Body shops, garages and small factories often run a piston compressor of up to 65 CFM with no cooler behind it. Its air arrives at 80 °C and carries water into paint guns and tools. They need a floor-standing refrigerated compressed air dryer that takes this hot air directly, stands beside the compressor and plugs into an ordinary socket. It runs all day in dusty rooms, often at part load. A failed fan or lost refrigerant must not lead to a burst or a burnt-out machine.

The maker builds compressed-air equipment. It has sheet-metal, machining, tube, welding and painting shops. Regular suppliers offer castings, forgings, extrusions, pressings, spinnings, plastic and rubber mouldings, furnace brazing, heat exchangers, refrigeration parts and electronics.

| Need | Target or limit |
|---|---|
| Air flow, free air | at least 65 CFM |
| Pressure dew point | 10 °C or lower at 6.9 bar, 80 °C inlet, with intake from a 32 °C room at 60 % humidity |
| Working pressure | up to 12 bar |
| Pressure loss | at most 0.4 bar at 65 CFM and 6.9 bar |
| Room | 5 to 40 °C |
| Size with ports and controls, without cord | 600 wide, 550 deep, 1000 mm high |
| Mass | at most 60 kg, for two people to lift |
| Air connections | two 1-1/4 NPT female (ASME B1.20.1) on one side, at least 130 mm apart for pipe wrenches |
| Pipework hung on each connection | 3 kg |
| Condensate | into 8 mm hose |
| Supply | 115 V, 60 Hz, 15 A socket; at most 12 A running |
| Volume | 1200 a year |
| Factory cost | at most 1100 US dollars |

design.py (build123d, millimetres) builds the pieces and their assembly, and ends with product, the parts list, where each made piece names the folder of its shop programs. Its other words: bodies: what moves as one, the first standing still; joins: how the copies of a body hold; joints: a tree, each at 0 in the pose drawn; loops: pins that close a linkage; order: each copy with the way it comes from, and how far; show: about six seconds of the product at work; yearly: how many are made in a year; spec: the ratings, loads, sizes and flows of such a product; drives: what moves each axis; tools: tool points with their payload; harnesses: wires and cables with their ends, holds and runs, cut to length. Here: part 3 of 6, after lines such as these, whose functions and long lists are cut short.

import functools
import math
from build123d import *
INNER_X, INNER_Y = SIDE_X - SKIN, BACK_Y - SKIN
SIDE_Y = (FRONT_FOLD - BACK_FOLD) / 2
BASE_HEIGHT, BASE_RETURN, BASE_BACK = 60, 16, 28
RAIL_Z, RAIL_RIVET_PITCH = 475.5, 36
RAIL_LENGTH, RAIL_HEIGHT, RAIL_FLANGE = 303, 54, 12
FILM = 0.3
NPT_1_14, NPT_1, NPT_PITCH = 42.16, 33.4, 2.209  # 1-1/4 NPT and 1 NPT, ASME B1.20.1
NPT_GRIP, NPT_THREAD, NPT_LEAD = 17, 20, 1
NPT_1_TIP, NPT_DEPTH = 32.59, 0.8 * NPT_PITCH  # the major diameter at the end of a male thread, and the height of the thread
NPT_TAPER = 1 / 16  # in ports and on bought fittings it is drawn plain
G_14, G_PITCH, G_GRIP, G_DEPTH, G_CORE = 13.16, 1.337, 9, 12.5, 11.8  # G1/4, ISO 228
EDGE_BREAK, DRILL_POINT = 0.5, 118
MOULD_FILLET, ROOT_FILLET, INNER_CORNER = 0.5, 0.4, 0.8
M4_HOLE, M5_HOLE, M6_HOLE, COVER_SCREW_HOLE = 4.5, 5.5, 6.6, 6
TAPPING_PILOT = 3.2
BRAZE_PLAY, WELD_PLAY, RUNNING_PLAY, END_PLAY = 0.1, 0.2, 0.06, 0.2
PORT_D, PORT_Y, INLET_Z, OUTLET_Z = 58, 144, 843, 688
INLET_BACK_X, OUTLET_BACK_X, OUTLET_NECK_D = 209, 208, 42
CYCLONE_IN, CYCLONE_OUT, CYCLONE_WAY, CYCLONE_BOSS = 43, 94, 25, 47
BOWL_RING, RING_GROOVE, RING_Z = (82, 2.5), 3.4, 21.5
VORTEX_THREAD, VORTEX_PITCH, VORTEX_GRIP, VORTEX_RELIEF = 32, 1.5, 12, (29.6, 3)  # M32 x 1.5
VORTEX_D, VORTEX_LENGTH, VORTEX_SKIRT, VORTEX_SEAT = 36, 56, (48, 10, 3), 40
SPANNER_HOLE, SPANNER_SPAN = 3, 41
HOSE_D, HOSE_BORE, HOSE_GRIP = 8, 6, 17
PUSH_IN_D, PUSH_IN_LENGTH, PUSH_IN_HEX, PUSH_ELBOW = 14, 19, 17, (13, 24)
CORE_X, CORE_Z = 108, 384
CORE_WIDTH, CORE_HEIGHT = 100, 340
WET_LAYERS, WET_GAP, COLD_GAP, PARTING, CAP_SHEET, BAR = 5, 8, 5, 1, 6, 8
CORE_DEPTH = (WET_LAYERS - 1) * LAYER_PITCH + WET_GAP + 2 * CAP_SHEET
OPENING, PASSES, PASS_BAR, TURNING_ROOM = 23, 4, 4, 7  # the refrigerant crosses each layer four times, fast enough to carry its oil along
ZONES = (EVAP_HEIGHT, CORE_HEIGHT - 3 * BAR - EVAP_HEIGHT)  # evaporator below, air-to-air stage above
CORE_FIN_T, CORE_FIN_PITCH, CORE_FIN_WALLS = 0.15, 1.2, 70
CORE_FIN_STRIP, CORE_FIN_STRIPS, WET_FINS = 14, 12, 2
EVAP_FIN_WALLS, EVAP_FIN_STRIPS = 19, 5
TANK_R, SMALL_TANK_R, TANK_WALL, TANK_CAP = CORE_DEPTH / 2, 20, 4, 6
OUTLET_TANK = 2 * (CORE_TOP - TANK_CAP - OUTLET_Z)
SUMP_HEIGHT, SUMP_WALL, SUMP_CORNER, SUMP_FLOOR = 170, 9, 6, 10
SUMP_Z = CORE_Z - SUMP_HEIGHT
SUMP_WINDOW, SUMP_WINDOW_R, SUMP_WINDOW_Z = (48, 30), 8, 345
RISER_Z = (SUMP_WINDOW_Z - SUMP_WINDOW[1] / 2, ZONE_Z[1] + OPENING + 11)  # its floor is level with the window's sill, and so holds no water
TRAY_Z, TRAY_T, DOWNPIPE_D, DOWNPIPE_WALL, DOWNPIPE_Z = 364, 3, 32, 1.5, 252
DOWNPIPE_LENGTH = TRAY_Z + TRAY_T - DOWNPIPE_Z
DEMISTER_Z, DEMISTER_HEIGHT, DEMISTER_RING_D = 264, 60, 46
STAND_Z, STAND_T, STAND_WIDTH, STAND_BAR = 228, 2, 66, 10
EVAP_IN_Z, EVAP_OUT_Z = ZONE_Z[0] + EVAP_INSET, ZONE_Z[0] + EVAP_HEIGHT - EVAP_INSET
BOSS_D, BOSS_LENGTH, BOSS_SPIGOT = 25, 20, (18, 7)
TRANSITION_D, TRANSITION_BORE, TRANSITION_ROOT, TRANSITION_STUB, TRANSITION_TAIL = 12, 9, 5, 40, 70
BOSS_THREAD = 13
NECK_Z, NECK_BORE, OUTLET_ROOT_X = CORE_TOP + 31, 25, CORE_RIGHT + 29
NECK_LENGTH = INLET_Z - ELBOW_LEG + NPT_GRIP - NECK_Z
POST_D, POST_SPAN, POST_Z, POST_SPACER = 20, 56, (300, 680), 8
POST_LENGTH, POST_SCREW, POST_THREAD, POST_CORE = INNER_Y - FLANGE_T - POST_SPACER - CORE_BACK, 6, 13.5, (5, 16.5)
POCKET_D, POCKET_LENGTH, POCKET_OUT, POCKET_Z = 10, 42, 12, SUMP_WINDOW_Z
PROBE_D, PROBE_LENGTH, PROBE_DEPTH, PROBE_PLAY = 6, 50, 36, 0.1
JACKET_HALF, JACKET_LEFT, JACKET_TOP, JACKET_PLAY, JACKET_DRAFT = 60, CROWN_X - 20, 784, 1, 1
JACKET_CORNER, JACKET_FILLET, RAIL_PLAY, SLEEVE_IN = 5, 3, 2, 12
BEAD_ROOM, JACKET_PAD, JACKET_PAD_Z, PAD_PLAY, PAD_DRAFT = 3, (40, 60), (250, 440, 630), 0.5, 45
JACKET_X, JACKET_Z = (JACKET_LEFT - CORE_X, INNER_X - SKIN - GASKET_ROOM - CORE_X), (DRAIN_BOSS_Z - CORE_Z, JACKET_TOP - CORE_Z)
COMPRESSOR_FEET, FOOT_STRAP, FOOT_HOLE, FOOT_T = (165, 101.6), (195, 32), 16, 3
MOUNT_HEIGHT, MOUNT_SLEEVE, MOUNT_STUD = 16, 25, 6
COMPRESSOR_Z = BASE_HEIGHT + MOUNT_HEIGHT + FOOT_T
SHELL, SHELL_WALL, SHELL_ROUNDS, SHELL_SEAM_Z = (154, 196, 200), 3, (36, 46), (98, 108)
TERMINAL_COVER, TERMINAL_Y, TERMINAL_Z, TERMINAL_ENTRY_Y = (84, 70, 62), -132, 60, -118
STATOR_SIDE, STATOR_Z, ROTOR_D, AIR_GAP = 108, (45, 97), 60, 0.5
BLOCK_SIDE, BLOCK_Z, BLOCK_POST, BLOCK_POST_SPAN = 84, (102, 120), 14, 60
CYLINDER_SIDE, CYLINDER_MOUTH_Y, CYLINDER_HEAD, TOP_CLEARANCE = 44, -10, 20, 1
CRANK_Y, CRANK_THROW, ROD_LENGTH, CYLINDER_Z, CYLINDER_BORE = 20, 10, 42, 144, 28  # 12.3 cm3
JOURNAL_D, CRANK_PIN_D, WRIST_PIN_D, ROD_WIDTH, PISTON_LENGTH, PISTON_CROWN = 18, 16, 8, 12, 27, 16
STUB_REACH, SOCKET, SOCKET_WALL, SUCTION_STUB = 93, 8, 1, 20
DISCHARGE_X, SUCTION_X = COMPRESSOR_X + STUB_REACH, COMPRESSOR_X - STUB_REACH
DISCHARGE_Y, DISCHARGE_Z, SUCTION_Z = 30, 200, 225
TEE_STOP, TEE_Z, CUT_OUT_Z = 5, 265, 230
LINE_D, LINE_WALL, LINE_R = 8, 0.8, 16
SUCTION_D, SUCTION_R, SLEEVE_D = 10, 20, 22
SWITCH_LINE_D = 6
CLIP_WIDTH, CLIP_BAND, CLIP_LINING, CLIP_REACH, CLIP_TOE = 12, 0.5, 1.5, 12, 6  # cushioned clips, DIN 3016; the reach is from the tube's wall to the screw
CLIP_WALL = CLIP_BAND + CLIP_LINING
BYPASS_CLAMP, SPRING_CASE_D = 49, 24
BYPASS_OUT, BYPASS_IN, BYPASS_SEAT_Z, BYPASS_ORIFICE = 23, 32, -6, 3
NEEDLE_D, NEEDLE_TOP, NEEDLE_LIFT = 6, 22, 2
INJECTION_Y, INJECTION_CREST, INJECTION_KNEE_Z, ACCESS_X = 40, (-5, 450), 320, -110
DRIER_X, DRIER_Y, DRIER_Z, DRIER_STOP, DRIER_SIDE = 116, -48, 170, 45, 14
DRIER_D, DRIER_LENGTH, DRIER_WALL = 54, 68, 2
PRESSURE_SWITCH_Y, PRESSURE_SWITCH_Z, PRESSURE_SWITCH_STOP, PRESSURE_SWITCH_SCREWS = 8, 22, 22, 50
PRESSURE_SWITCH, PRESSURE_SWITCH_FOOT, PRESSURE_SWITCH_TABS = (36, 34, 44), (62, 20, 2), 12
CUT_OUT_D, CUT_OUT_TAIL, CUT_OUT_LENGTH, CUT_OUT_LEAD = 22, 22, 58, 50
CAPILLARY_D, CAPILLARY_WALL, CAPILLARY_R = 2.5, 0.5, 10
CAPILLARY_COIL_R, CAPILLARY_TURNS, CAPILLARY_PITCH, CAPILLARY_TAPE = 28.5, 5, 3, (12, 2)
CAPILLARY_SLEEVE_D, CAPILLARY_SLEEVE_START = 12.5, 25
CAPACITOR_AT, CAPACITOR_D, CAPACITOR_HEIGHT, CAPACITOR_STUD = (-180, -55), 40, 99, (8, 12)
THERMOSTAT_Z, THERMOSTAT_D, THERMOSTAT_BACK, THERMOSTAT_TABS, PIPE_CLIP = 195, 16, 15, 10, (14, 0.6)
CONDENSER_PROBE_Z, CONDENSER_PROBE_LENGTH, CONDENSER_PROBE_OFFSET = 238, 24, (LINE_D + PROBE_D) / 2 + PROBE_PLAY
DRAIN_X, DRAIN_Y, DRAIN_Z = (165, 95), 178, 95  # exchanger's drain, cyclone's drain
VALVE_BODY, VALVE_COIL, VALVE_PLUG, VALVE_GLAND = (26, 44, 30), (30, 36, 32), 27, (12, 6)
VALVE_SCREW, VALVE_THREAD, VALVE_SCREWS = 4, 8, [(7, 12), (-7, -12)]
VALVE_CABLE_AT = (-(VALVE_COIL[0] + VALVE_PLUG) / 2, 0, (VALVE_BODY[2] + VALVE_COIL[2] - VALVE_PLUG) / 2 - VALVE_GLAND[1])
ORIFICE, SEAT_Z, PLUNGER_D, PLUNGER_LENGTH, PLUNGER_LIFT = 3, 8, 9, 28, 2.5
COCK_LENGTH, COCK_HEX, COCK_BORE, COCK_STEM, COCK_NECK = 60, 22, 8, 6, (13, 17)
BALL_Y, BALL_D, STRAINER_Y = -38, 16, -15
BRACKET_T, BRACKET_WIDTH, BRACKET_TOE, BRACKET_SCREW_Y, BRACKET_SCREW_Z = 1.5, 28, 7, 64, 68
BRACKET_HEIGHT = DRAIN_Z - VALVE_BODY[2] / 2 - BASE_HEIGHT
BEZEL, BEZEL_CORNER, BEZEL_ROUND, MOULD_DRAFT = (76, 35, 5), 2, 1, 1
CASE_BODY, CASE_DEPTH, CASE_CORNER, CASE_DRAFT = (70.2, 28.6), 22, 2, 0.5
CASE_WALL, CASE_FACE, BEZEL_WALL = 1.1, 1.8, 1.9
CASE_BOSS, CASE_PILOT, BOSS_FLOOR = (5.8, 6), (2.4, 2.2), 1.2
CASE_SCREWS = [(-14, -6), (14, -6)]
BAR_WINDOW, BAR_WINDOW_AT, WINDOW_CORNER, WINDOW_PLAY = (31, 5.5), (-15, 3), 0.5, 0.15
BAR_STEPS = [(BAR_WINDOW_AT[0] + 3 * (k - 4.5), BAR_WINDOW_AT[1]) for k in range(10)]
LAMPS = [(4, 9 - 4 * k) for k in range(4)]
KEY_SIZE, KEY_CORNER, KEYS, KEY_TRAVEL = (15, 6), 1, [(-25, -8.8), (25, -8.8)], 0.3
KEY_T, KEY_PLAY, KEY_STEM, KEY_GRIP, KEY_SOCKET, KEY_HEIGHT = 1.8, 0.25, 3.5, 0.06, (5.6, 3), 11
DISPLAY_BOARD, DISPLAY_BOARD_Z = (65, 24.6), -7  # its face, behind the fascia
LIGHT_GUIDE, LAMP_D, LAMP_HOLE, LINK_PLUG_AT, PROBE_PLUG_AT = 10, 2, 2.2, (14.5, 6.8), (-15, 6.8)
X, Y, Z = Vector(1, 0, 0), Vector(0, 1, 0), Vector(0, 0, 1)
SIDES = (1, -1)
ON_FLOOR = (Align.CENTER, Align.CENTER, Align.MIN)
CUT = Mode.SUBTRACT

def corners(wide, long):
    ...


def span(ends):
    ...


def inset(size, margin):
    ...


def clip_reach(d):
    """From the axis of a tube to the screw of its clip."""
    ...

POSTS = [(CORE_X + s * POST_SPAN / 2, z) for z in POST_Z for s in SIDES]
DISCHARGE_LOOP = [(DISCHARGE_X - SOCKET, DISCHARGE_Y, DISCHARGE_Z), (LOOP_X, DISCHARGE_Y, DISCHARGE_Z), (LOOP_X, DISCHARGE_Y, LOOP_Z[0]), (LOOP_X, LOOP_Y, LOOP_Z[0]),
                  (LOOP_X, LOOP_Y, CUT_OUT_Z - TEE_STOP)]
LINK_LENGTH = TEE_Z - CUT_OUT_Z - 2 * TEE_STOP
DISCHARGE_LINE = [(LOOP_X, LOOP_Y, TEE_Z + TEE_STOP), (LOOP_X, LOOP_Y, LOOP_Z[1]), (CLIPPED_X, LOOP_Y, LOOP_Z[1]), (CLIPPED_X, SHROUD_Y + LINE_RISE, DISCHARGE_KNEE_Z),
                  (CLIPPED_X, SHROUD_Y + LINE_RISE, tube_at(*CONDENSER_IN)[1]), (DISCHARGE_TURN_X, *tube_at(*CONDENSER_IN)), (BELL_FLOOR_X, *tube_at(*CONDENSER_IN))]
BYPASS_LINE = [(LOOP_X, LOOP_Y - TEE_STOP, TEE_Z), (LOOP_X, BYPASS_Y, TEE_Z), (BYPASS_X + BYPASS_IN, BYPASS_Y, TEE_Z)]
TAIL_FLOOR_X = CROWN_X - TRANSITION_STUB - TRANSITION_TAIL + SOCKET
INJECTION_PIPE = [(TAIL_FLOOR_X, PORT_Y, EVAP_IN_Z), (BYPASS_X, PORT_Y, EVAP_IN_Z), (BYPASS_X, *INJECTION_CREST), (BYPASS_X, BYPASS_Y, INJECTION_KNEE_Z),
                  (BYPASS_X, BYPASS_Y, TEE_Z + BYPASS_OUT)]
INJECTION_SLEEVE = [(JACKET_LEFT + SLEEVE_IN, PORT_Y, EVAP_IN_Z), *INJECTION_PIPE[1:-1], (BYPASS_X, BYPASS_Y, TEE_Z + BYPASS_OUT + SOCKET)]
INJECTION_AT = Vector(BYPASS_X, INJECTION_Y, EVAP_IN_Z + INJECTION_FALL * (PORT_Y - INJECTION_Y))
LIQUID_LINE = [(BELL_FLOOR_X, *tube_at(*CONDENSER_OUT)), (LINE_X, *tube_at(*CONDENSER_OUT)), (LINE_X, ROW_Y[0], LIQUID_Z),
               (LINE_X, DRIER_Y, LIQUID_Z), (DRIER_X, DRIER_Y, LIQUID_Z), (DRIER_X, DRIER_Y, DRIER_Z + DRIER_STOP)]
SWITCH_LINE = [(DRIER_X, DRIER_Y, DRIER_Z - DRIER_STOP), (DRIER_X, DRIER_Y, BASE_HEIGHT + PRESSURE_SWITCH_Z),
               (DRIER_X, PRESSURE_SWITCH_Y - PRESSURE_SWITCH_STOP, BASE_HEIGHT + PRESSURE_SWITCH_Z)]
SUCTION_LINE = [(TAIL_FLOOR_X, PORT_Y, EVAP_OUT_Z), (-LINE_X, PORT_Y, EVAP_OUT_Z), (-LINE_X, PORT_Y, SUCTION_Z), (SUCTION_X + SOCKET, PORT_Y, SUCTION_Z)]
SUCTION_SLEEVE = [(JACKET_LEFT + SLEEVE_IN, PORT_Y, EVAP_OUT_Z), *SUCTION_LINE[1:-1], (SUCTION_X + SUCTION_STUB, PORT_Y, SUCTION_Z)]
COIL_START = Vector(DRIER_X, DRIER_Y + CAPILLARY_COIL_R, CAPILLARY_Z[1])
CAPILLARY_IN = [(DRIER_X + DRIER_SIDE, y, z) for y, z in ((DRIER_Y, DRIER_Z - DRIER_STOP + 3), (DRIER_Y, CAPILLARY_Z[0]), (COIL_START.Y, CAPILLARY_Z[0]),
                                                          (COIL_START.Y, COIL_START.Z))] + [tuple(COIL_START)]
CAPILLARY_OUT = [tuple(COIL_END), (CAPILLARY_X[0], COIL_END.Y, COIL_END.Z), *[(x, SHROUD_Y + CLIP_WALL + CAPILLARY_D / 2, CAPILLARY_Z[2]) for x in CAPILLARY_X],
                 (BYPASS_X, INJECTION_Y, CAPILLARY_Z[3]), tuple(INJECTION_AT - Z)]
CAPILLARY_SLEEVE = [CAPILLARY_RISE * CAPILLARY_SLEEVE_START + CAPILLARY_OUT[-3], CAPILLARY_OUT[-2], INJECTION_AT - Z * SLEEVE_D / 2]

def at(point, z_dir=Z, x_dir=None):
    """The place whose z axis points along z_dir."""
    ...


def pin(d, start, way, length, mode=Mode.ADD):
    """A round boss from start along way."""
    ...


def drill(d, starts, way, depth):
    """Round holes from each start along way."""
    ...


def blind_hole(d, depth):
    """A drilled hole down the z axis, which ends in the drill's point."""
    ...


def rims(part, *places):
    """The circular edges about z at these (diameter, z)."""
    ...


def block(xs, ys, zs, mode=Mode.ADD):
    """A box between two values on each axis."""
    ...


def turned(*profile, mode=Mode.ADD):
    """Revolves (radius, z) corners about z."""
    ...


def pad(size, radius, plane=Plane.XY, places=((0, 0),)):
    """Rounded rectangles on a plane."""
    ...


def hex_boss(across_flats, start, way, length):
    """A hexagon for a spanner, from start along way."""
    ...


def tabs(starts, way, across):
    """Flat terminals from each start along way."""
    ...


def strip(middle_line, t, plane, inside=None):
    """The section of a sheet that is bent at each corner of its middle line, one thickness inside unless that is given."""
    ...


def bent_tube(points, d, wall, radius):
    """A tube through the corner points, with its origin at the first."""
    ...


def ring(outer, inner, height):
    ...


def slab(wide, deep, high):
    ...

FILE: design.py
def make_vortex_tube():
    """Its skirt keeps water from creeping into the outlet; a pin spanner tightens it."""
    skirt_d, flare, rim = VORTEX_SKIRT
    with BuildPart() as part:
        turned((0, 0), (VORTEX_D / 2, 0), (VORTEX_D / 2, flare + rim - VORTEX_LENGTH), (skirt_d / 2, rim - VORTEX_LENGTH), (skirt_d / 2, -VORTEX_LENGTH), (0, -VORTEX_LENGTH))
        pin(VORTEX_RELIEF[0], (0, 0, 0), Z, VORTEX_RELIEF[1])
        pin(VORTEX_THREAD, Z * VORTEX_RELIEF[1], Z, VORTEX_GRIP - VORTEX_RELIEF[1])
        drill(CYCLONE_WAY, [Z * VORTEX_GRIP], -Z, VORTEX_GRIP + VORTEX_LENGTH)
        chamfer(rims(part, (VORTEX_THREAD, VORTEX_GRIP), (CYCLONE_WAY, -VORTEX_LENGTH)), 1)
        drill(SPANNER_HOLE, [(0, s * SPANNER_SPAN / 2, -VORTEX_LENGTH) for s in SIDES], Z, flare + rim)
    return part.part


def make_bowl_ring():
    with BuildPart() as part:
        Torus(sum(BOWL_RING) / 2, BOWL_RING[1] / 2)
    return part.part


# ---------------------------------------------------------------- exchanger
def make_cap_sheet():
    return slab(CORE_WIDTH, CAP_SHEET, CORE_HEIGHT)


def make_parting_sheet():
    return slab(CORE_WIDTH, PARTING, CORE_HEIGHT)


def make_wet_bar():
    return slab(BAR, WET_GAP, CORE_HEIGHT)


def make_cross_bar():
    return slab(CORE_WIDTH, COLD_GAP, BAR)


def make_long_bar():
    return slab(BAR, COLD_GAP, ZONES[1])


def make_short_bar():
    return slab(BAR, COLD_GAP, ZONES[1] - 2 * OPENING)


def make_evaporator_long_bar():
    return slab(BAR, COLD_GAP, ZONES[0])


def make_evaporator_short_bar():
    return slab(BAR, COLD_GAP, ZONES[0] - 2 * OPENING)


PASS_LENGTH = CORE_WIDTH - 2 * BAR - TURNING_ROOM


def make_pass_bar():
    return slab(PASS_LENGTH, COLD_GAP, PASS_BAR)


def fin_strip(height, walls, shift):
    """A square wave across x, with a wall at x = shift and a crest on top after it."""
    t, pitch = CORE_FIN_T, CORE_FIN_PITCH
    with BuildPart() as part:
        with BuildSketch(Plane.XZ):
            with Locations((-t / 2, 0)):
                Rectangle((walls - 1) * pitch + t, height, align=Align.MIN)
            with Locations(*[(shift + k * pitch + t / 2, k % 2 * t) for k in range(-1, walls - 1)]):
                Rectangle(pitch - t, height - t, align=Align.MIN, mode=CUT)
        extrude(amount=CORE_FIN_STRIP, dir=Y)
    return part.part


def folded_fin(height, walls=CORE_FIN_WALLS, strips=CORE_FIN_STRIPS):
    """Lanced: every second strip stands half a pitch aside, and so stirs the flow."""
    waves = [fin_strip(height, walls, shift) for shift in (0, CORE_FIN_PITCH / 2)]
    with BuildPart() as part:
        add([Pos(Y=k * CORE_FIN_STRIP) * waves[k % 2] for k in range(strips)])
    return part.part


def make_wet_fin():
    return folded_fin(WET_GAP)


def make_cold_fin():
    return folded_fin(COLD_GAP)


def make_evaporator_fin():
    return folded_fin(COLD_GAP, EVAP_FIN_WALLS, EVAP_FIN_STRIPS)


def half_round(r, length, wall=0, hole=0):
    """A half-round tank along z, open to -x, with a hole in the middle of its crown; with no wall, its end cap."""
    with BuildPart() as part:
        with BuildSketch():
            Circle(r)
            if wall:
                Circle(r - wall, mode=CUT)
            Rectangle(r, 2 * r, align=(Align.MAX, Align.CENTER), mode=CUT)
        extrude(amount=length)
        if hole:
            drill(hole + WELD_PLAY, [(0, 0, length / 2)], X, r)
    return part.part


def make_inlet_tank():
    return half_round(TANK_R, CORE_WIDTH - 2 * TANK_CAP, TANK_WALL, NPT_1)


def make_outlet_tank():
    return half_round(TANK_R, OUTLET_TANK, TANK_WALL, OUTLET_NECK_D)


def make_riser_tank():
    return half_round(TANK_R, RISER_Z[1] - RISER_Z[0], TANK_WALL)


def make_tank_cap():
    return half_round(TANK_R, TANK_CAP)


def make_evaporator_tank():
    return half_round(SMALL_TANK_R, CORE_DEPTH - 2 * TANK_CAP, TANK_WALL, TRANSITION_D)


def make_evaporator_cap():
    return half_round(SMALL_TANK_R, TANK_CAP)


SUMP_INSIDE = (CORE_WIDTH - 2 * SUMP_WALL, CORE_DEPTH - 2 * SUMP_WALL)


def make_separator_body():
    with BuildPart() as part:
        extrude(pad((CORE_WIDTH, CORE_DEPTH), EDGE_BREAK), SUMP_HEIGHT)
        extrude(pad(SUMP_INSIDE, SUMP_CORNER), SUMP_HEIGHT, mode=CUT)
        extrude(pad(SUMP_WINDOW, SUMP_WINDOW_R, Plane.YZ, [(0, SUMP_WINDOW_Z - SUMP_Z)]), CORE_WIDTH, mode=CUT)
        drill(POCKET_D + WELD_PLAY, [(0, 0, POCKET_Z - SUMP_Z)], -X, CORE_WIDTH)
    return part.part


def make_separator_floor():
    with BuildPart() as part:
        extrude(pad((CORE_WIDTH, CORE_DEPTH), EDGE_BREAK), SUMP_FLOOR)
        drill(BOSS_SPIGOT[0] + WELD_PLAY, [(0, 0, 0)], Z, SUMP_FLOOR)
    return part.part


def make_separator_tray():
    """It shuts the core off from the dry side of the demister, and gathers air and water into the downpipe."""
    with BuildPart() as part:
        extrude(pad(inset(SUMP_INSIDE, WELD_PLAY), SUMP_CORNER), TRAY_T)
        drill(DOWNPIPE_D + WELD_PLAY, [(0, 0, 0)], Z, TRAY_T)
    return part.part


def make_downpipe():
    """It ends under the demister: the water falls on, and the air turns up through the mesh."""
    return ring(DOWNPIPE_D, DOWNPIPE_D - 2 * DOWNPIPE_WALL, DOWNPIPE_LENGTH)


def make_demister_ring():
    """It keeps the pad from lifting."""
    return ring(DEMISTER_RING_D, DOWNPIPE_D + WELD_PLAY, STAND_T)


def make_demister_stand():
    """Its floor takes the downpipe's jet and keeps it off the water in the sump; two T-shaped legs carry the pad."""
    x, y, high = (STAND_WIDTH - STAND_T) / 2, (SUMP_INSIDE[1] - WELD_PLAY) / 2, DEMISTER_Z - STAND_Z
    with BuildPart() as part:
        extrude(strip([(-x, high), (-x, STAND_T / 2), (x, STAND_T / 2), (x, high)], STAND_T, Plane.XZ), y, both=True)
        for a in SIDES:
            for b in SIDES:
                block((a * (STAND_WIDTH / 2 - 2 * STAND_T), a * STAND_WIDTH), (b * STAND_BAR, b * y), (0, high - STAND_BAR), CUT)
    return part.part


def make_demister():
    """Knitted stainless mesh, a push fit in the separator so that no wet air passes round it; its pores are drawn as straight channels"""
    with BuildPart() as part:
        with BuildSketch():
            RectangleRounded(*SUMP_INSIDE, SUMP_CORNER)
            with GridLocations(7, 7, 11, 8):
                Rectangle(6, 6, mode=CUT)
            Circle(DOWNPIPE_D / 2 + EDGE_BREAK)
            Circle(DOWNPIPE_D / 2, mode=CUT)
        extrude(amount=DEMISTER_HEIGHT)
    return part.part


def make_inlet_neck():
    """A 1 NPT nipple under the elbow."""
    cone = (NPT_1 - NPT_1_TIP) / NPT_TAPER
    with BuildPart() as part:
        turned((NECK_BORE / 2, 0), (NPT_1 / 2, 0), (NPT_1 / 2, NECK_LENGTH - cone), (NPT_1_TIP / 2, NECK_LENGTH), (NECK_BORE / 2, NECK_LENGTH))
        chamfer(rims(part, (NPT_1_TIP, NECK_LENGTH)), 1.5 * NPT_LEAD)
    return part.part


def make_weld_boss():
    """G1/4 port, with its face at z = 0."""
    length = BOSS_LENGTH + BOSS_SPIGOT[1]
    with BuildPart() as part:
        pin(BOSS_D, (0, 0, 0), -Z, BOSS_LENGTH)
        pin(BOSS_SPIGOT[0], (0, 0, 0), -Z, length)
        drill(G_CORE, [(0, 0, 0)], -Z, length)
        drill(G_14, [(0, 0, 0)], -Z, BOSS_THREAD)
        chamfer(rims(part, (BOSS_D, 0), (G_14, 0), (BOSS_SPIGOT[0], -length)), EDGE_BREAK)
    return part.part


def make_mounting_post():
    with BuildPart() as part:
        pin(POST_D, (0, 0, 0), -Z, POST_LENGTH)
        blind_hole(*POST_CORE)
        drill(POST_SCREW, [(0, 0, 0)], -Z, POST_THREAD)
        chamfer(rims(part, (POST_D, 0), (POST_SCREW, 0)), EDGE_BREAK)
    return part.part


def make_post_spacer():
    """It keeps the cold of the post off the cabinet, and plugs the post's hole in the insulation."""
    return ring(POST_D + 2 * JACKET_PLAY, M6_HOLE, POST_SPACER)


def make_transition_stub():
    """The aluminium end of a butt-welded transition tube, with its origin on the tank's crown."""
    with BuildPart() as part:
        add(Pos(Z=-TRANSITION_ROOT) * ring(TRANSITION_D, TRANSITION_BORE, TRANSITION_ROOT + TRANSITION_STUB))
    return part.part


def make_transition_tail():
    """Its copper end, with a socket for the line."""
    with BuildPart() as part:
        add(ring(TRANSITION_D, TRANSITION_BORE, TRANSITION_TAIL))
        drill(SUCTION_D + BRAZE_PLAY, [Z * TRANSITION_TAIL], -Z, SOCKET)
    return part.part


def make_probe_pocket():
    with BuildPart() as part:
        pin(POCKET_D, (0, 0, 0), -Z, POCKET_LENGTH)
        blind_hole(PROBE_D + PROBE_PLAY, PROBE_DEPTH)
        chamfer(rims(part, (POCKET_D, 0), (PROBE_D + PROBE_PLAY, 0)), EDGE_BREAK)
    return part.part


# The holes in the insulation's parting, for neck, drain boss, both refrigerant lines, probe pocket and outlet: diameter, start, way and length.
JACKET_HOLES = [(NPT_1 + 2 * JACKET_PLAY, Vector(), Z, JACKET_Z[1]), (BOSS_D + 2 * JACKET_PLAY, Vector(), -Z, -JACKET_Z[0]),
                *[(SLEEVE_D, Z * (z - CORE_Z), -X, -JACKET_X[0]) for z in (EVAP_IN_Z, EVAP_OUT_Z)],
                (POCKET_D + 2 * JACKET_PLAY, Z * (POCKET_Z - CORE_Z), -X, -JACKET_X[0]), (PORT_D + 2 * JACKET_PLAY, Z * (OUTLET_Z - CORE_Z), X, JACKET_X[1])]


def jacket_block():
    """The outside of the insulation's rear half. Its origin is on the parting, under the middle of the core."""
    (left, right), (low, high) = JACKET_X, JACKET_Z
    with BuildPart() as part:
        extrude(pad((high - low, right - left), JACKET_CORNER, Plane.ZX, [((high + low) / 2, (left + right) / 2)]), JACKET_HALF, taper=JACKET_DRAFT)
        fillet(part.faces().sort_by(Axis.Y)[-1].edges(), JACKET_FILLET)
    return part.part


def jacket_half():
    """Hollowed for core, tanks and separator, with room all round for their weld beads and half a hole for each stub. It lies on three pads, clear of the seams."""
    side = CORE_WIDTH / 2 + BEAD_ROOM
    floor, top, riser = -SUMP_HEIGHT - SUMP_FLOOR - BEAD_ROOM, CORE_HEIGHT + BEAD_ROOM, RISER_Z[0] - TANK_CAP - CORE_Z - BEAD_ROOM
    hollow = [(-side, floor), (side, floor), (side, riser), (side + TANK_R, riser), (side + TANK_R, top), (side, top), (side, top + TANK_R), (-side, top + TANK_R)]
    for z in (EVAP_OUT_Z - CORE_Z, EVAP_IN_Z - CORE_Z):
        reach = SMALL_TANK_R + BEAD_ROOM
        hollow += [(-side, z + reach), (-side - SMALL_TANK_R, z + reach), (-side - SMALL_TANK_R, z - reach), (-side, z - reach)]
    with BuildPart() as part:
        add(jacket_block())
        with BuildSketch(Plane.ZX) as room:
            Polygon(*[(z, x) for x, z in hollow[::-1]], align=None)
            fillet(room.vertices(), JACKET_FILLET)
        extrude(amount=CORE_DEPTH / 2 + BEAD_ROOM, taper=JACKET_DRAFT, mode=CUT)
        pads = pad(JACKET_PAD, 2 * JACKET_CORNER, Plane.ZX.offset(CORE_DEPTH / 2 + PAD_PLAY), [(z - CORE_Z, 0) for z in JACKET_PAD_Z])
        extrude(pads, BEAD_ROOM, taper=-PAD_DRAFT)
        for d, start, way, length in JACKET_HOLES:
            drill(d, [start], way, length)
    return part.part


def make_rear_insulation():
    with BuildPart() as part:
        add(jacket_half())
        with Locations(*[Plane((x - CORE_X, CORE_DEPTH / 2, z - CORE_Z), z_dir=Y) for x, z in POSTS]):
            Cone(POST_D / 2 + 5, POST_D / 2 + JACKET_PLAY, JACKET_HALF - CORE_DEPTH / 2, align=ON_FLOOR, mode=CUT)
    return part.part


def rail_room():
    """In the front half, for the end of the side rail."""
    face = Plane((INNER_X - CORE_X, -JACKET_HALF, RAIL_Z - CORE_Z), x_dir=X, z_dir=Y)
    depth = SIDE_Y + RAIL_LENGTH / 2 + RAIL_PLAY - PORT_Y + JACKET_HALF
    with BuildPart() as part:
        extrude(pad(inset((2 * RAIL_FLANGE, RAIL_HEIGHT), -RAIL_PLAY), JACKET_FILLET, face), depth, taper=JACKET_DRAFT)
    return part.part


def make_front_insulation():
    with BuildPart() as part:
        mirror(jacket_half(), Plane.XZ)
        add(rail_room(), mode=CUT)
    return part.part

# ---------------------------------------------------------------- compressor
def shell_form(wall):
    (wide, long, high), (lower, upper) = SHELL, SHELL_ROUNDS
    with BuildPart() as part:
        with BuildSketch(Plane.XY.offset(wall)):
            SlotOverall(long - 2 * wall, wide - 2 * wall, rotation=90)
        extrude(amount=high - 2 * wall)
        fillet(part.edges().group_by(Axis.Z)[-1], upper - wall)
        fillet(part.edges().group_by(Axis.Z)[0], lower - wall)
    return part.part


def compressor_shell():
    """Two drawn halves with a welded seam, on two foot straps, with the cover of start relay and protector."""
    cover_corner, strap_corner = 8, 14
    process_y, process_tube, pinch, pinch_end = -15, 20, (8, 2), 26
    with BuildPart() as part:
        add(shell_form(0))
        with BuildSketch(Plane.XY.offset(SHELL_SEAM_Z[0])):
            SlotOverall(SHELL[1] + 2 * SHELL_WALL, SHELL[0] + 2 * SHELL_WALL, rotation=90)
        extrude(amount=span(SHELL_SEAM_Z))
        extrude(pad(TERMINAL_COVER, cover_corner, Plane(at((0, TERMINAL_Y, TERMINAL_Z), Y))), TERMINAL_COVER[2])
        add(shell_form(SHELL_WALL), mode=CUT)
        extrude(pad(FOOT_STRAP, strap_corner, Plane.XY, [(0, s * COMPRESSOR_FEET[1] / 2) for s in SIDES]), -FOOT_T)
        drill(FOOT_HOLE, [(x, y, 0) for x, y in corners(*COMPRESSOR_FEET)], -Z, FOOT_T)
        # process tube, pinched and brazed shut after charging
        root = Vector(SHELL[0] / 2, process_y, SUCTION_Z - COMPRESSOR_Z)
        pin(SWITCH_LINE_D, root - X * SHELL_WALL / 2, X, process_tube)
        extrude(pad(pinch, INNER_CORNER, Plane(at(root, X))), pinch_end)
    return part.part


def make_compressor():
    """Stator, block, cylinder and head stand on four posts in the shell."""
    stator_corner, block_corner, suction_stub = 30, 12, 32
    (inlet_d, inlet_x), (outlet_d, outlet_x) = (7, -6), (4, 7)
    discharge, suction = Vector(DISCHARGE_X, DISCHARGE_Y, DISCHARGE_Z) - COMPRESSOR_AT, Vector(SUCTION_X, PORT_Y, SUCTION_Z) - COMPRESSOR_AT
    deck, half, waist = CRANK_Y - CRANK_THROW - ROD_LENGTH - PISTON_CROWN - TOP_CLEARANCE, CYLINDER_SIDE / 2, sum(BLOCK_Z) / 2
    with BuildPart() as part:
        add(compressor_shell())
        for x, y in corners(BLOCK_POST_SPAN, BLOCK_POST_SPAN):
            pin(BLOCK_POST, (x, CRANK_Y + y, waist), -Z, waist - SHELL_WALL + 1)
        for side, corner, zs, bore in ((STATOR_SIDE, stator_corner, STATOR_Z, ROTOR_D + 2 * AIR_GAP), (BLOCK_SIDE, block_corner, BLOCK_Z, JOURNAL_D + RUNNING_PLAY)):
            extrude(pad((side, side), corner, Plane((0, CRANK_Y, zs[0]))), span(zs))
            drill(bore, [(0, CRANK_Y, zs[0])], Z, span(zs))
        block((-half, half), (deck - CYLINDER_HEAD, CYLINDER_MOUTH_Y), (waist, CYLINDER_Z + half))
        drill(CYLINDER_BORE, [(0, deck, CYLINDER_Z)], Y, CYLINDER_MOUTH_Y - deck)
        # suction gas fills the shell; the discharge tube leads out from the head
        pin(SUCTION_D + 2 * SOCKET_WALL, suction, X, suction_stub)
        pin(LINE_D + 2 * SOCKET_WALL, discharge, -X, 2 * SOCKET_WALL - half + STUB_REACH)
        for d, mouth, way, depth in ((SUCTION_D, suction, X, suction_stub), (LINE_D, discharge, -X, STUB_REACH + outlet_d - outlet_x)):
            drill(d + BRAZE_PLAY, [mouth], way, SOCKET)
            drill(d - 2 * SOCKET_WALL, [mouth], way, depth)
        drill(outlet_d + 1, [(outlet_x, discharge.Y, discharge.Z)], Z, CYLINDER_Z + outlet_d - discharge.Z)
        drill(outlet_d, [(outlet_x, deck, CYLINDER_Z)], -Y, deck - discharge.Y)
        drill(inlet_d, [(inlet_x, deck, CYLINDER_Z)], -Y, CYLINDER_HEAD)
    return part.part


def make_compressor_crank():
    """From below: oil pick-up, rotor, thrust collar, journal, web and crank pin."""
    pick_up, collar_d, (web_d, web), shoulder = [(5, 14), (JOURNAL_D / 2, 30)], 26, (44, 8), 2
    root, room = Vector(0, -CRANK_THROW, BLOCK_Z[1]), ROD_WIDTH + END_PLAY
    with BuildPart() as part:
        turned((0, pick_up[0][1]), *pick_up, (JOURNAL_D / 2, root.Z), (0, root.Z))
        pin(ROTOR_D, Z * STATOR_Z[0], Z, span(STATOR_Z))
        pin(collar_d, Z * STATOR_Z[1], Z, BLOCK_Z[0] - END_PLAY - STATOR_Z[1])
        pin(web_d, Z * root.Z, Z, web)
        pin(CRANK_PIN_D + 2 * shoulder, root, Z, CYLINDER_Z - room / 2 - root.Z)
        pin(CRANK_PIN_D, root, Z, CYLINDER_Z + room / 2 - root.Z)
        pin(CRANK_PIN_D + 2 * shoulder, (0, root.Y, CYLINDER_Z + room / 2), Z, shoulder)
    return part.part


def make_compressor_rod():
    shank, eye_wall = 7, 3.6
    with BuildPart() as part:
        with BuildSketch():
            Rectangle(shank, ROD_LENGTH, align=(Align.CENTER, Align.MAX))
            for y, d in ((0, CRANK_PIN_D), (-ROD_LENGTH, WRIST_PIN_D)):
                with Locations((0, y)):
                    Circle(d / 2 + eye_wall)
                    Circle((d + RUNNING_PLAY) / 2, mode=CUT)
        extrude(amount=ROD_WIDTH / 2, both=True)
    return part.part


def make_compressor_piston():
    """Its origin is the middle of the wrist pin."""
    eye_room, slot = 9, ROD_WIDTH / 2 + END_PLAY
    with BuildPart() as part:
        pin(CYLINDER_BORE - RUNNING_PLAY, -Y * PISTON_CROWN, Y, PISTON_LENGTH)
        block((-eye_room, eye_room), (-eye_room, PISTON_LENGTH), (-slot, slot), CUT)
        Cylinder(WRIST_PIN_D / 2, 2 * slot)
    return part.part


def make_compressor_grommet():
    bore, base, lip, tip, top = 4.6, 14, 10, 8.5, MOUNT_HEIGHT + FOOT_T
    with BuildPart() as part:
        turned((bore, 0), (base, 0), (base, MOUNT_HEIGHT), (FOOT_HOLE / 2, MOUNT_HEIGHT), (FOOT_HOLE / 2, top), (lip, top), (tip, MOUNT_SLEEVE), (bore, MOUNT_SLEEVE))
    return part.part


def make_grommet_sleeve():
    return ring(9, 6.4, MOUNT_SLEEVE)


def make_start_capacitor():
    cap_d, cap, bevel = 43, 27, 2.5
    with BuildPart() as part:
        pin(CAPACITOR_D, (0, 0, 0), Z, CAPACITOR_HEIGHT)
        pin(cap_d, Z * CAPACITOR_HEIGHT, -Z, cap)
        chamfer(rims(part, (cap_d, CAPACITOR_HEIGHT)), bevel)
        pin(CAPACITOR_STUD[0], (0, 0, 0), -Z, CAPACITOR_STUD[1])
    return part.part


# ---------------------------------------------------------------- refrigerant circuit
def make_discharge_loop():
    return bent_tube(DISCHARGE_LOOP, LINE_D, LINE_WALL, LINE_R)


def make_discharge_link():
    return ring(LINE_D, LINE_D - 2 * LINE_WALL, LINK_LENGTH)


def make_discharge_line():
    return bent_tube(DISCHARGE_LINE, LINE_D, LINE_WALL, LINE_R)


def make_bypass_line():
    return bent_tube(BYPASS_LINE, LINE_D, LINE_WALL, LINE_R)


def make_liquid_line():
    return bent_tube(LIQUID_LINE, LINE_D, LINE_WALL, LINE_R)


def make_switch_line():
    return bent_tube(SWITCH_LINE, SWITCH_LINE_D, LINE_WALL, LINE_R)


def make_injection_pipe():
    with BuildPart() as part:
        add(bent_tube(INJECTION_PIPE, SUCTION_D, LINE_WALL, SUCTION_R))
        drill(CAPILLARY_D + BRAZE_PLAY, [INJECTION_AT - INJECTION_PIPE[0]], -Z, SUCTION_D)
    return part.part


def make_suction_line():
    with BuildPart() as part:
        add(bent_tube(SUCTION_LINE, SUCTION_D, LINE_WALL, SUCTION_R))
        drill(SWITCH_LINE_D + BRAZE_PLAY, [(ACCESS_X - SUCTION_LINE[0][0], 0, 0)], Z, SUCTION_D)
    return part.part


def sleeve(points, d, branch, way):
    """It is stretched over the transition tube and tucked into the insulation, and has a hole for a branch."""
    with BuildPart() as part:
        add(bent_tube(points, SLEEVE_D, (SLEEVE_D - SUCTION_D - BRAZE_PLAY) / 2, SUCTION_R))
        drill(TRANSITION_D + BRAZE_PLAY, [(0, 0, 0)], -X, points[0][0] - TAIL_FLOOR_X + SOCKET)
        drill(d, [Vector(branch) - points[0]], way, SLEEVE_D)
    return part.part


def make_suction_sleeve():
    """It reaches over the compressor's stub to the shell."""
    with BuildPart() as part:
        add(sleeve(SUCTION_SLEEVE, SWITCH_LINE_D, (ACCESS_X, PORT_Y, EVAP_OUT_Z), Z))
        drill(SUCTION_D + 2 * SOCKET_WALL + BRAZE_PLAY, [Vector(SUCTION_SLEEVE[-1]) - SUCTION_SLEEVE[0]], -X, SUCTION_STUB)
    return part.part


def make_injection_sleeve():
    return sleeve(INJECTION_SLEEVE, CAPILLARY_D, INJECTION_AT, -Z)


def make_capillary_sleeve():
    """It covers the cold end, and is glued against the injection sleeve."""
    return bent_tube(CAPILLARY_SLEEVE, CAPILLARY_SLEEVE_D, (CAPILLARY_SLEEVE_D - CAPILLARY_D - BRAZE_PLAY) / 2, CAPILLARY_R)


def make_capillary():
    start = Vector(CAPILLARY_IN[0])
    coil = Plane(COIL_START - start - Y * CAPILLARY_COIL_R, x_dir=Y, z_dir=Z)
    turn = Edge.make_helix(CAPILLARY_PITCH, CAPILLARY_PITCH, CAPILLARY_COIL_R)
    with BuildPart() as part:
        with BuildLine():
            FilletPolyline(*[Vector(p) - start for p in CAPILLARY_IN], radius=CAPILLARY_R)
            add([coil.offset(k * CAPILLARY_PITCH) * turn for k in range(CAPILLARY_TURNS)])
            FilletPolyline(*[Vector(p) - start for p in CAPILLARY_OUT], radius=CAPILLARY_R)
        with BuildSketch():
            Circle(CAPILLARY_D / 2)
            Circle(CAPILLARY_D / 2 - CAPILLARY_WALL, mode=CUT)
        sweep()
    return part.part


def make_capillary_tape():
    """It binds the turns to each other and to the drier, and damps them."""
    wide, t = CAPILLARY_TAPE
    inside = 2 * CAPILLARY_COIL_R + CAPILLARY_D
    return ring(inside + 2 * t, inside, wide)


def clip_band(d, lugs=(1,)):
    """A steel band that is spread and closed round a tube, which runs along y over the sheet z = 0. Its two ends lie on each other, or one to each side."""
    r, reach, half, lug = d / 2 + CLIP_WALL, clip_reach(d), CLIP_WIDTH / 2, 2 * CLIP_BAND / len(lugs)
    with BuildPart() as part:
        for s in lugs:
            block((0, s * (reach + CLIP_TOE)), (-half, half), (0, lug))
        fillet([edge for edge in part.edges().filter_by(Axis.Z) if abs(edge.center().X) > reach], CLIP_TOE - 1)
        pin(2 * r, (0, -half, r), Y, CLIP_WIDTH)
        drill(d + 2 * CLIP_LINING, [(0, -half, r)], Y, CLIP_WIDTH)
        drill(M4_HOLE, [(s * reach, 0, 0) for s in lugs], Z, lug)
    return part.part


def clip_lining(d):
    start = (0, -CLIP_WIDTH / 2, d / 2 + CLIP_WALL)
    with BuildPart() as part:
        pin(d + 2 * CLIP_LINING, start, Y, CLIP_WIDTH)
        drill(d, [start], Y, CLIP_WIDTH)
    return part.part


def solder_socket(d, floor, way, back):
    """A stub that reaches back from the floor of a socket for a tube of diameter d."""
    pin(d + 2 * SOCKET_WALL, Vector(floor) - way * back, way, back + SOCKET)
    drill(d + BRAZE_PLAY, [floor], way, SOCKET)


def make_discharge_tee():
    with BuildPart() as part:
        Sphere(LINE_D / 2 + 2 * SOCKET_WALL)
        for way in (X, -X, Y):
            solder_socket(LINE_D, way * TEE_STOP, way, 2 * SOCKET_WALL)
        drill(LINE_D - 2 * LINE_WALL, [-X * TEE_STOP], X, 2 * TEE_STOP)
        drill(LINE_D - 2 * SOCKET_WALL, [(0, 0, 0)], Y, TEE_STOP)
    return part.part


def make_bypass_valve():
    """Angle valve: hot gas enters along +z and leaves toward +x, ahead of the diaphragm case and its setting spring."""
    flats, body_z, chamber = 22, (-14, 18), 10
    diaphragm_case, spring_case, cap = [(flats / 2, body_z[1]), (24, 23), (24, 28)], [(SPRING_CASE_D / 2, 33), (SPRING_CASE_D / 2, 58)], [(7, 62), (7, 70)]
    with BuildPart() as part:
        hex_boss(flats, Z * body_z[0], Z, span(body_z))
        turned((0, body_z[1]), *diaphragm_case, *spring_case, *cap, (0, cap[-1][1]))
        solder_socket(LINE_D, -Z * BYPASS_IN, -Z, BYPASS_IN)
        solder_socket(SUCTION_D, X * BYPASS_OUT, X, BYPASS_OUT)
        drill(BYPASS_ORIFICE, [(0, 0, 0)], -Z, BYPASS_IN)
        drill(chamber, [Z * BYPASS_SEAT_Z], Z, -2 * BYPASS_SEAT_Z)
        drill(NEEDLE_D + RUNNING_PLAY, [(0, 0, 0)], Z, NEEDLE_TOP + NEEDLE_LIFT)
        drill(SUCTION_D - 2 * SOCKET_WALL, [(0, 0, 0)], X, BYPASS_OUT)
    return part.part


def make_bypass_needle():
    with BuildPart() as part:
        pin(NEEDLE_D, Z * BYPASS_SEAT_Z, Z, NEEDLE_TOP - BYPASS_SEAT_Z)
        with Locations(at(Z * BYPASS_SEAT_Z, -Z)):
            Cone(0.4 * BYPASS_ORIFICE, 0, BYPASS_ORIFICE / 2, align=ON_FLOOR)
    return part.part


def make_filter_drier():
    """Inlet on top; below, a port for the loss-of-charge switch and one for the capillary. The sieve core is left out"""
    corner, seam_z = 9, 16
    side = Vector(CAPILLARY_IN[0]) - (DRIER_X, DRIER_Y, DRIER_Z)
    with BuildPart() as room:
        Cylinder(DRIER_D / 2 - DRIER_WALL, DRIER_LENGTH - 2 * DRIER_WALL)
        chamfer(room.edges().filter_by(GeomType.CIRCLE), corner - DRIER_WALL)
    with BuildPart() as part:
        Cylinder(DRIER_D / 2, DRIER_LENGTH)
        fillet(part.edges().filter_by(GeomType.CIRCLE), corner)
        pin(DRIER_D + 2 * DRIER_WALL, Z * seam_z, Z, 2 * DRIER_WALL)
        for d, floor, way in ((LINE_D, Z * DRIER_STOP, Z), (SWITCH_LINE_D, -Z * DRIER_STOP, -Z), (CAPILLARY_D, side, -Z)):
            solder_socket(d, floor, way, DRIER_STOP / 2)
        add(room.part, mode=CUT)
        drill(SWITCH_LINE_D - 2 * LINE_WALL, [-Z * DRIER_STOP], Z, 2 * DRIER_STOP)
        drill(CAPILLARY_D - 2 * CAPILLARY_WALL, [side], Z, DRIER_STOP)
    return part.part


def make_pressure_switch():
    (_, deep, high), foot, corner = PRESSURE_SWITCH, PRESSURE_SWITCH_FOOT[2], 3
    with BuildPart() as part:
        extrude(pad(PRESSURE_SWITCH_FOOT, corner), foot)
        extrude(pad(PRESSURE_SWITCH, corner), high)
        tabs([(0, s * PRESSURE_SWITCH_TABS / 2, high) for s in SIDES], Z, X)
        solder_socket(SWITCH_LINE_D, (0, -PRESSURE_SWITCH_STOP, PRESSURE_SWITCH_Z), -Y, PRESSURE_SWITCH_STOP - deep / 2)
        drill(M4_HOLE, [(s * PRESSURE_SWITCH_SCREWS / 2, 0, 0) for s in SIDES], Z, foot)
    return part.part


def make_pressure_cutout():
    """A cartridge on a copper tail, with potted leads at its side and the reset button at its end."""
    (flats, collar), (button_d, button), bevel = (14, 6), (8, 4), 2
    with BuildPart() as part:
        add(ring(LINE_D, LINE_D - 2 * LINE_WALL, CUT_OUT_TAIL))
        hex_boss(flats, Z * CUT_OUT_TAIL, Z, collar)
        pin(CUT_OUT_D, Z * CUT_OUT_LENGTH, -Z, CUT_OUT_LENGTH - CUT_OUT_TAIL - collar)
        chamfer(rims(part, (CUT_OUT_D, CUT_OUT_LENGTH), (CUT_OUT_D, CUT_OUT_TAIL + collar)), bevel)
        pin(button_d, Z * CUT_OUT_LENGTH, Z, button)
    return part.part


def make_access_valve():
    """1/4 SAE charging valve with its cap, on a 6 mm tail."""
    tail, (flats, collar), (cap_d, cap) = 20, (11, 5), (13, 13)
    with BuildPart() as part:
        add(ring(SWITCH_LINE_D, SWITCH_LINE_D - 2 * SOCKET_WALL, tail))
        hex_boss(flats, Z * tail, Z, collar)
        pin(cap_d, Z * (tail + collar), Z, cap)
    return part.part


def pipe_clip():
    """A spring clip along z, round an 8 mm line, open to -x."""
    (length, t), mouth_x = PIPE_CLIP, -1.8
    Cylinder(LINE_D / 2 + t, length)
    Cylinder(LINE_D / 2, 2 * length, mode=CUT)
    block((-LINE_D, mouth_x), (-LINE_D, LINE_D), (-length, length), CUT)


def make_thermostat():
    with BuildPart() as part:
        pin(THERMOSTAT_D, X * THERMOSTAT_BACK, -X, THERMOSTAT_BACK - LINE_D / 2 + EDGE_BREAK)
        tabs([(THERMOSTAT_BACK, 0, s * THERMOSTAT_TABS / 2) for s in SIDES], X, Y)
        pipe_clip()
    return part.part


def make_condenser_probe():
    with BuildPart() as part:
        with Locations(X * CONDENSER_PROBE_OFFSET):
            Cylinder(PROBE_D / 2, CONDENSER_PROBE_LENGTH)
        pipe_clip()
    return part.part


def make_dew_point_probe():
    with BuildPart() as part:
        pin(PROBE_D, (0, 0, 0), -Z, PROBE_LENGTH)
        fillet(part.edges().sort_by(Axis.Z)[0], PROBE_D / 3)
    return part.part


# ---------------------------------------------------------------- drains
def make_drain_valve():
    """Direct-acting solenoid valve, G1/4, flow along +y, with its coil and a plug whose gland points down."""
    (wide, long, high), (coil_wide, _, coil_high) = VALVE_BODY, VALVE_COIL
    corner, (nut_flats, nut_high), (chamber_d, chamber), way, riser = 4, (14, 6), (18, 5), 4, 3.5
    floor, riser_y = long / 2 - G_DEPTH, -6.8
    with BuildPart() as part:
        Box(wide, long, high)
        extrude(pad(VALVE_COIL, corner, Plane.XY.offset(high / 2)), coil_high)
        hex_boss(nut_flats, Z * (high / 2 + coil_high), Z, nut_high)
        extrude(pad((VALVE_PLUG, VALVE_PLUG), corner, Plane(at((-coil_wide / 2, 0, (high + coil_high) / 2), -X))), VALVE_PLUG)
        hex_boss(VALVE_GLAND[0], VALVE_CABLE_AT, Z, VALVE_GLAND[1])
        for s in SIDES:
            drill(G_14, [Y * s * floor], Y * s, G_DEPTH)
        drill(PLUNGER_D + END_PLAY / 2, [Z * SEAT_Z], Z, PLUNGER_LENGTH + PLUNGER_LIFT)
        # the inlet leads to the chamber round the plunger, so that the pressure holds it shut
        drill(chamber_d, [Z * SEAT_Z], Z, chamber)
        drill(way, [-Y * floor], Y, floor / 2)
        drill(riser, [Y * riser_y], Z, SEAT_Z)
        drill(ORIFICE, [(0, 0, 0)], Z, SEAT_Z)
        drill(way, [Y * floor], -Y, floor + way / 2)
        drill(VALVE_SCREW, [(x, y, -high / 2) for x, y in VALVE_SCREWS], Z, VALVE_THREAD)
    return part.part


def make_drain_plunger():
    with BuildPart() as part:
        pin(PLUNGER_D, (0, 0, 0), Z, PLUNGER_LENGTH)
        chamfer(rims(part, (PLUNGER_D, 0)), PLUNGER_D / 2 - ORIFICE)
    return part.part


def make_service_valve():
    """Ball valve with strainer: G1/4 female in, G1/4 male out at y = 0, the strainer's plug on top and the stem toward +x."""
    (well_d, well), (screen_d, screen_z), (plug_flats, plug) = (18, 22), (13, (-6, 20)), (19, 6)
    with BuildPart() as part:
        pin(G_14, (0, 0, 0), Y, G_GRIP)
        hex_boss(COCK_HEX, (0, 0, 0), -Y, COCK_LENGTH)
        pin(COCK_NECK[0], Y * BALL_Y, X, COCK_NECK[1])
        pin(well_d, Y * STRAINER_Y, Z, well)
        hex_boss(plug_flats, (0, STRAINER_Y, well), Z, plug)
        drill(G_14, [-Y * COCK_LENGTH], Y, G_DEPTH)
        drill(COCK_BORE, [-Y * COCK_LENGTH], Y, COCK_LENGTH + G_GRIP)
        drill(screen_d, [(0, STRAINER_Y, screen_z[0])], Z, span(screen_z))
        drill(COCK_STEM + RUNNING_PLAY, [Y * BALL_Y], X, COCK_NECK[1])
        with Locations(at(Y * BALL_Y, X, -Z)):
            Sphere(BALL_D / 2 + RUNNING_PLAY, mode=CUT)
    return part.part


def make_service_handle():
    """Ball, stem and wing handle."""
    hub, wing, wing_z, wing_corner = 8, (5, 42, 11), 19, 2
    with BuildPart() as part:
        Sphere(BALL_D / 2)
        pin(COCK_STEM, (0, 0, 0), Z, wing_z)
        pin(COCK_NECK[0], Z * (COCK_NECK[1] + END_PLAY / 2), Z, hub)
        extrude(pad(wing, wing_corner, Plane.XY.offset(wing_z)), wing[2])
        drill(COCK_BORE, [-Y * BALL_D], Y, 2 * BALL_D)
    return part.part


def make_hose_fitting():
    """G1/4 male to push-in 8."""
    with BuildPart() as part:
        pin(G_14, (0, 0, 0), -Z, G_GRIP)
        hex_boss(PUSH_IN_HEX, (0, 0, 0), Z, PUSH_IN_D / 2)
        pin(PUSH_IN_D, (0, 0, 0), Z, PUSH_IN_LENGTH)
        drill(HOSE_BORE, [-Z * G_GRIP], Z, G_GRIP + PUSH_IN_LENGTH)
        drill(HOSE_D, [Z * PUSH_IN_LENGTH], -Z, HOSE_GRIP)
    return part.part


def make_hose_elbow():
    """G1/4 male to push-in 8, swivelling; the hose leaves along +x."""
    (rise, reach), collar, swivel_d, swivel_bore = PUSH_ELBOW, 5, 15, 6.5
    with BuildPart() as part:
        pin(G_14, (0, 0, 0), -Z, G_GRIP)
        hex_boss(PUSH_IN_HEX, (0, 0, 0), Z, collar)
        pin(swivel_d, (0, 0, 0), Z, rise + HOSE_D)
        pin(PUSH_IN_D, Z * rise, X, reach)
        drill(swivel_bore, [-Z * G_GRIP], Z, G_GRIP + rise + HOSE_D / 2)
        drill(HOSE_BORE, [Z * rise], X, reach)
        drill(HOSE_D, [(reach, 0, rise)], -X, HOSE_GRIP)
    return part.part


def make_drain_bracket():
    """Each valve comes out on a bracket of its own. One screw stands in the open, ahead of the exchanger; the other goes in from outside, through the back panel."""
    t, screw_y, screw_z = BRACKET_T, BRACKET_SCREW_Y - DRAIN_Y, BRACKET_SCREW_Z - BASE_HEIGHT
    front, back, top = -VALVE_BODY[1] / 2 - 2 * t, INNER_Y - DRAIN_Y - t / 2, BRACKET_HEIGHT - t / 2
    with BuildPart() as part:
        extrude(strip([(screw_y - BRACKET_TOE, t / 2), (front, t / 2), (front, top), (back, top), (back, screw_z - BRACKET_TOE)], t, Plane.YZ), BRACKET_WIDTH / 2, both=True)
        drill(M4_HOLE, [Y * screw_y], Z, t)
        drill(M4_HOLE, [(x, y, BRACKET_HEIGHT) for x, y in VALVE_SCREWS], -Z, t)
        drill(TAPPING_PILOT, [(0, INNER_Y - DRAIN_Y, screw_z)], -Y, t)
    return part.part


# ---------------------------------------------------------------- controls; z points out of the fascia
def make_controller_case():
    floor = BEZEL[2] - CASE_FACE
    inside, bosses = Plane.XY.offset(floor), [(x, y, DISPLAY_BOARD_Z) for x, y in CASE_SCREWS]
    with BuildPart() as part:
        extrude(pad(BEZEL, BEZEL_CORNER), BEZEL[2], taper=MOULD_DRAFT)
        fillet(part.edges().group_by(Axis.Z)[-1], BEZEL_ROUND)
        extrude(pad(inset(BEZEL, BEZEL_WALL), INNER_CORNER), floor, taper=CASE_DRAFT, mode=CUT)
        extrude(pad(CASE_BODY, CASE_CORNER, -inside), CASE_DEPTH + floor, taper=CASE_DRAFT)
        fillet(part.edges().filter_by_position(Axis.Z, floor - 0.01, floor + 0.01), ROOT_FILLET)
        extrude(pad(inset(CASE_BODY, CASE_WALL), INNER_CORNER, Plane.XY.offset(-CASE_DEPTH)), CASE_DEPTH + floor, taper=CASE_DRAFT, mode=CUT)
        with Locations(*bosses):
            Cone(CASE_BOSS[0] / 2, CASE_BOSS[1] / 2, floor - DISPLAY_BOARD_Z, align=ON_FLOOR)
        fillet(max(part.faces().filter_by_position(Axis.Z, floor - 0.01, floor + 0.01), key=lambda face: face.area).edges(), ROOT_FILLET)
        with Locations(*bosses):
            Cone(CASE_PILOT[0] / 2, CASE_PILOT[1] / 2, BEZEL[2] - BOSS_FLOOR - DISPLAY_BOARD_Z, align=ON_FLOOR, mode=CUT)
        extrude(pad(BAR_WINDOW, WINDOW_CORNER, Plane.XY.offset(BEZEL[2]), [BAR_WINDOW_AT]), -FILM, mode=CUT)
        extrude(pad(inset(KEY_SIZE, -KEY_PLAY), KEY_CORNER + KEY_PLAY, inside, KEYS), CASE_FACE, mode=CUT)
        drill(LAMP_HOLE, [(x, y, floor) for x, y in LAMPS + BAR_STEPS], Z, CASE_FACE)
    return part.part
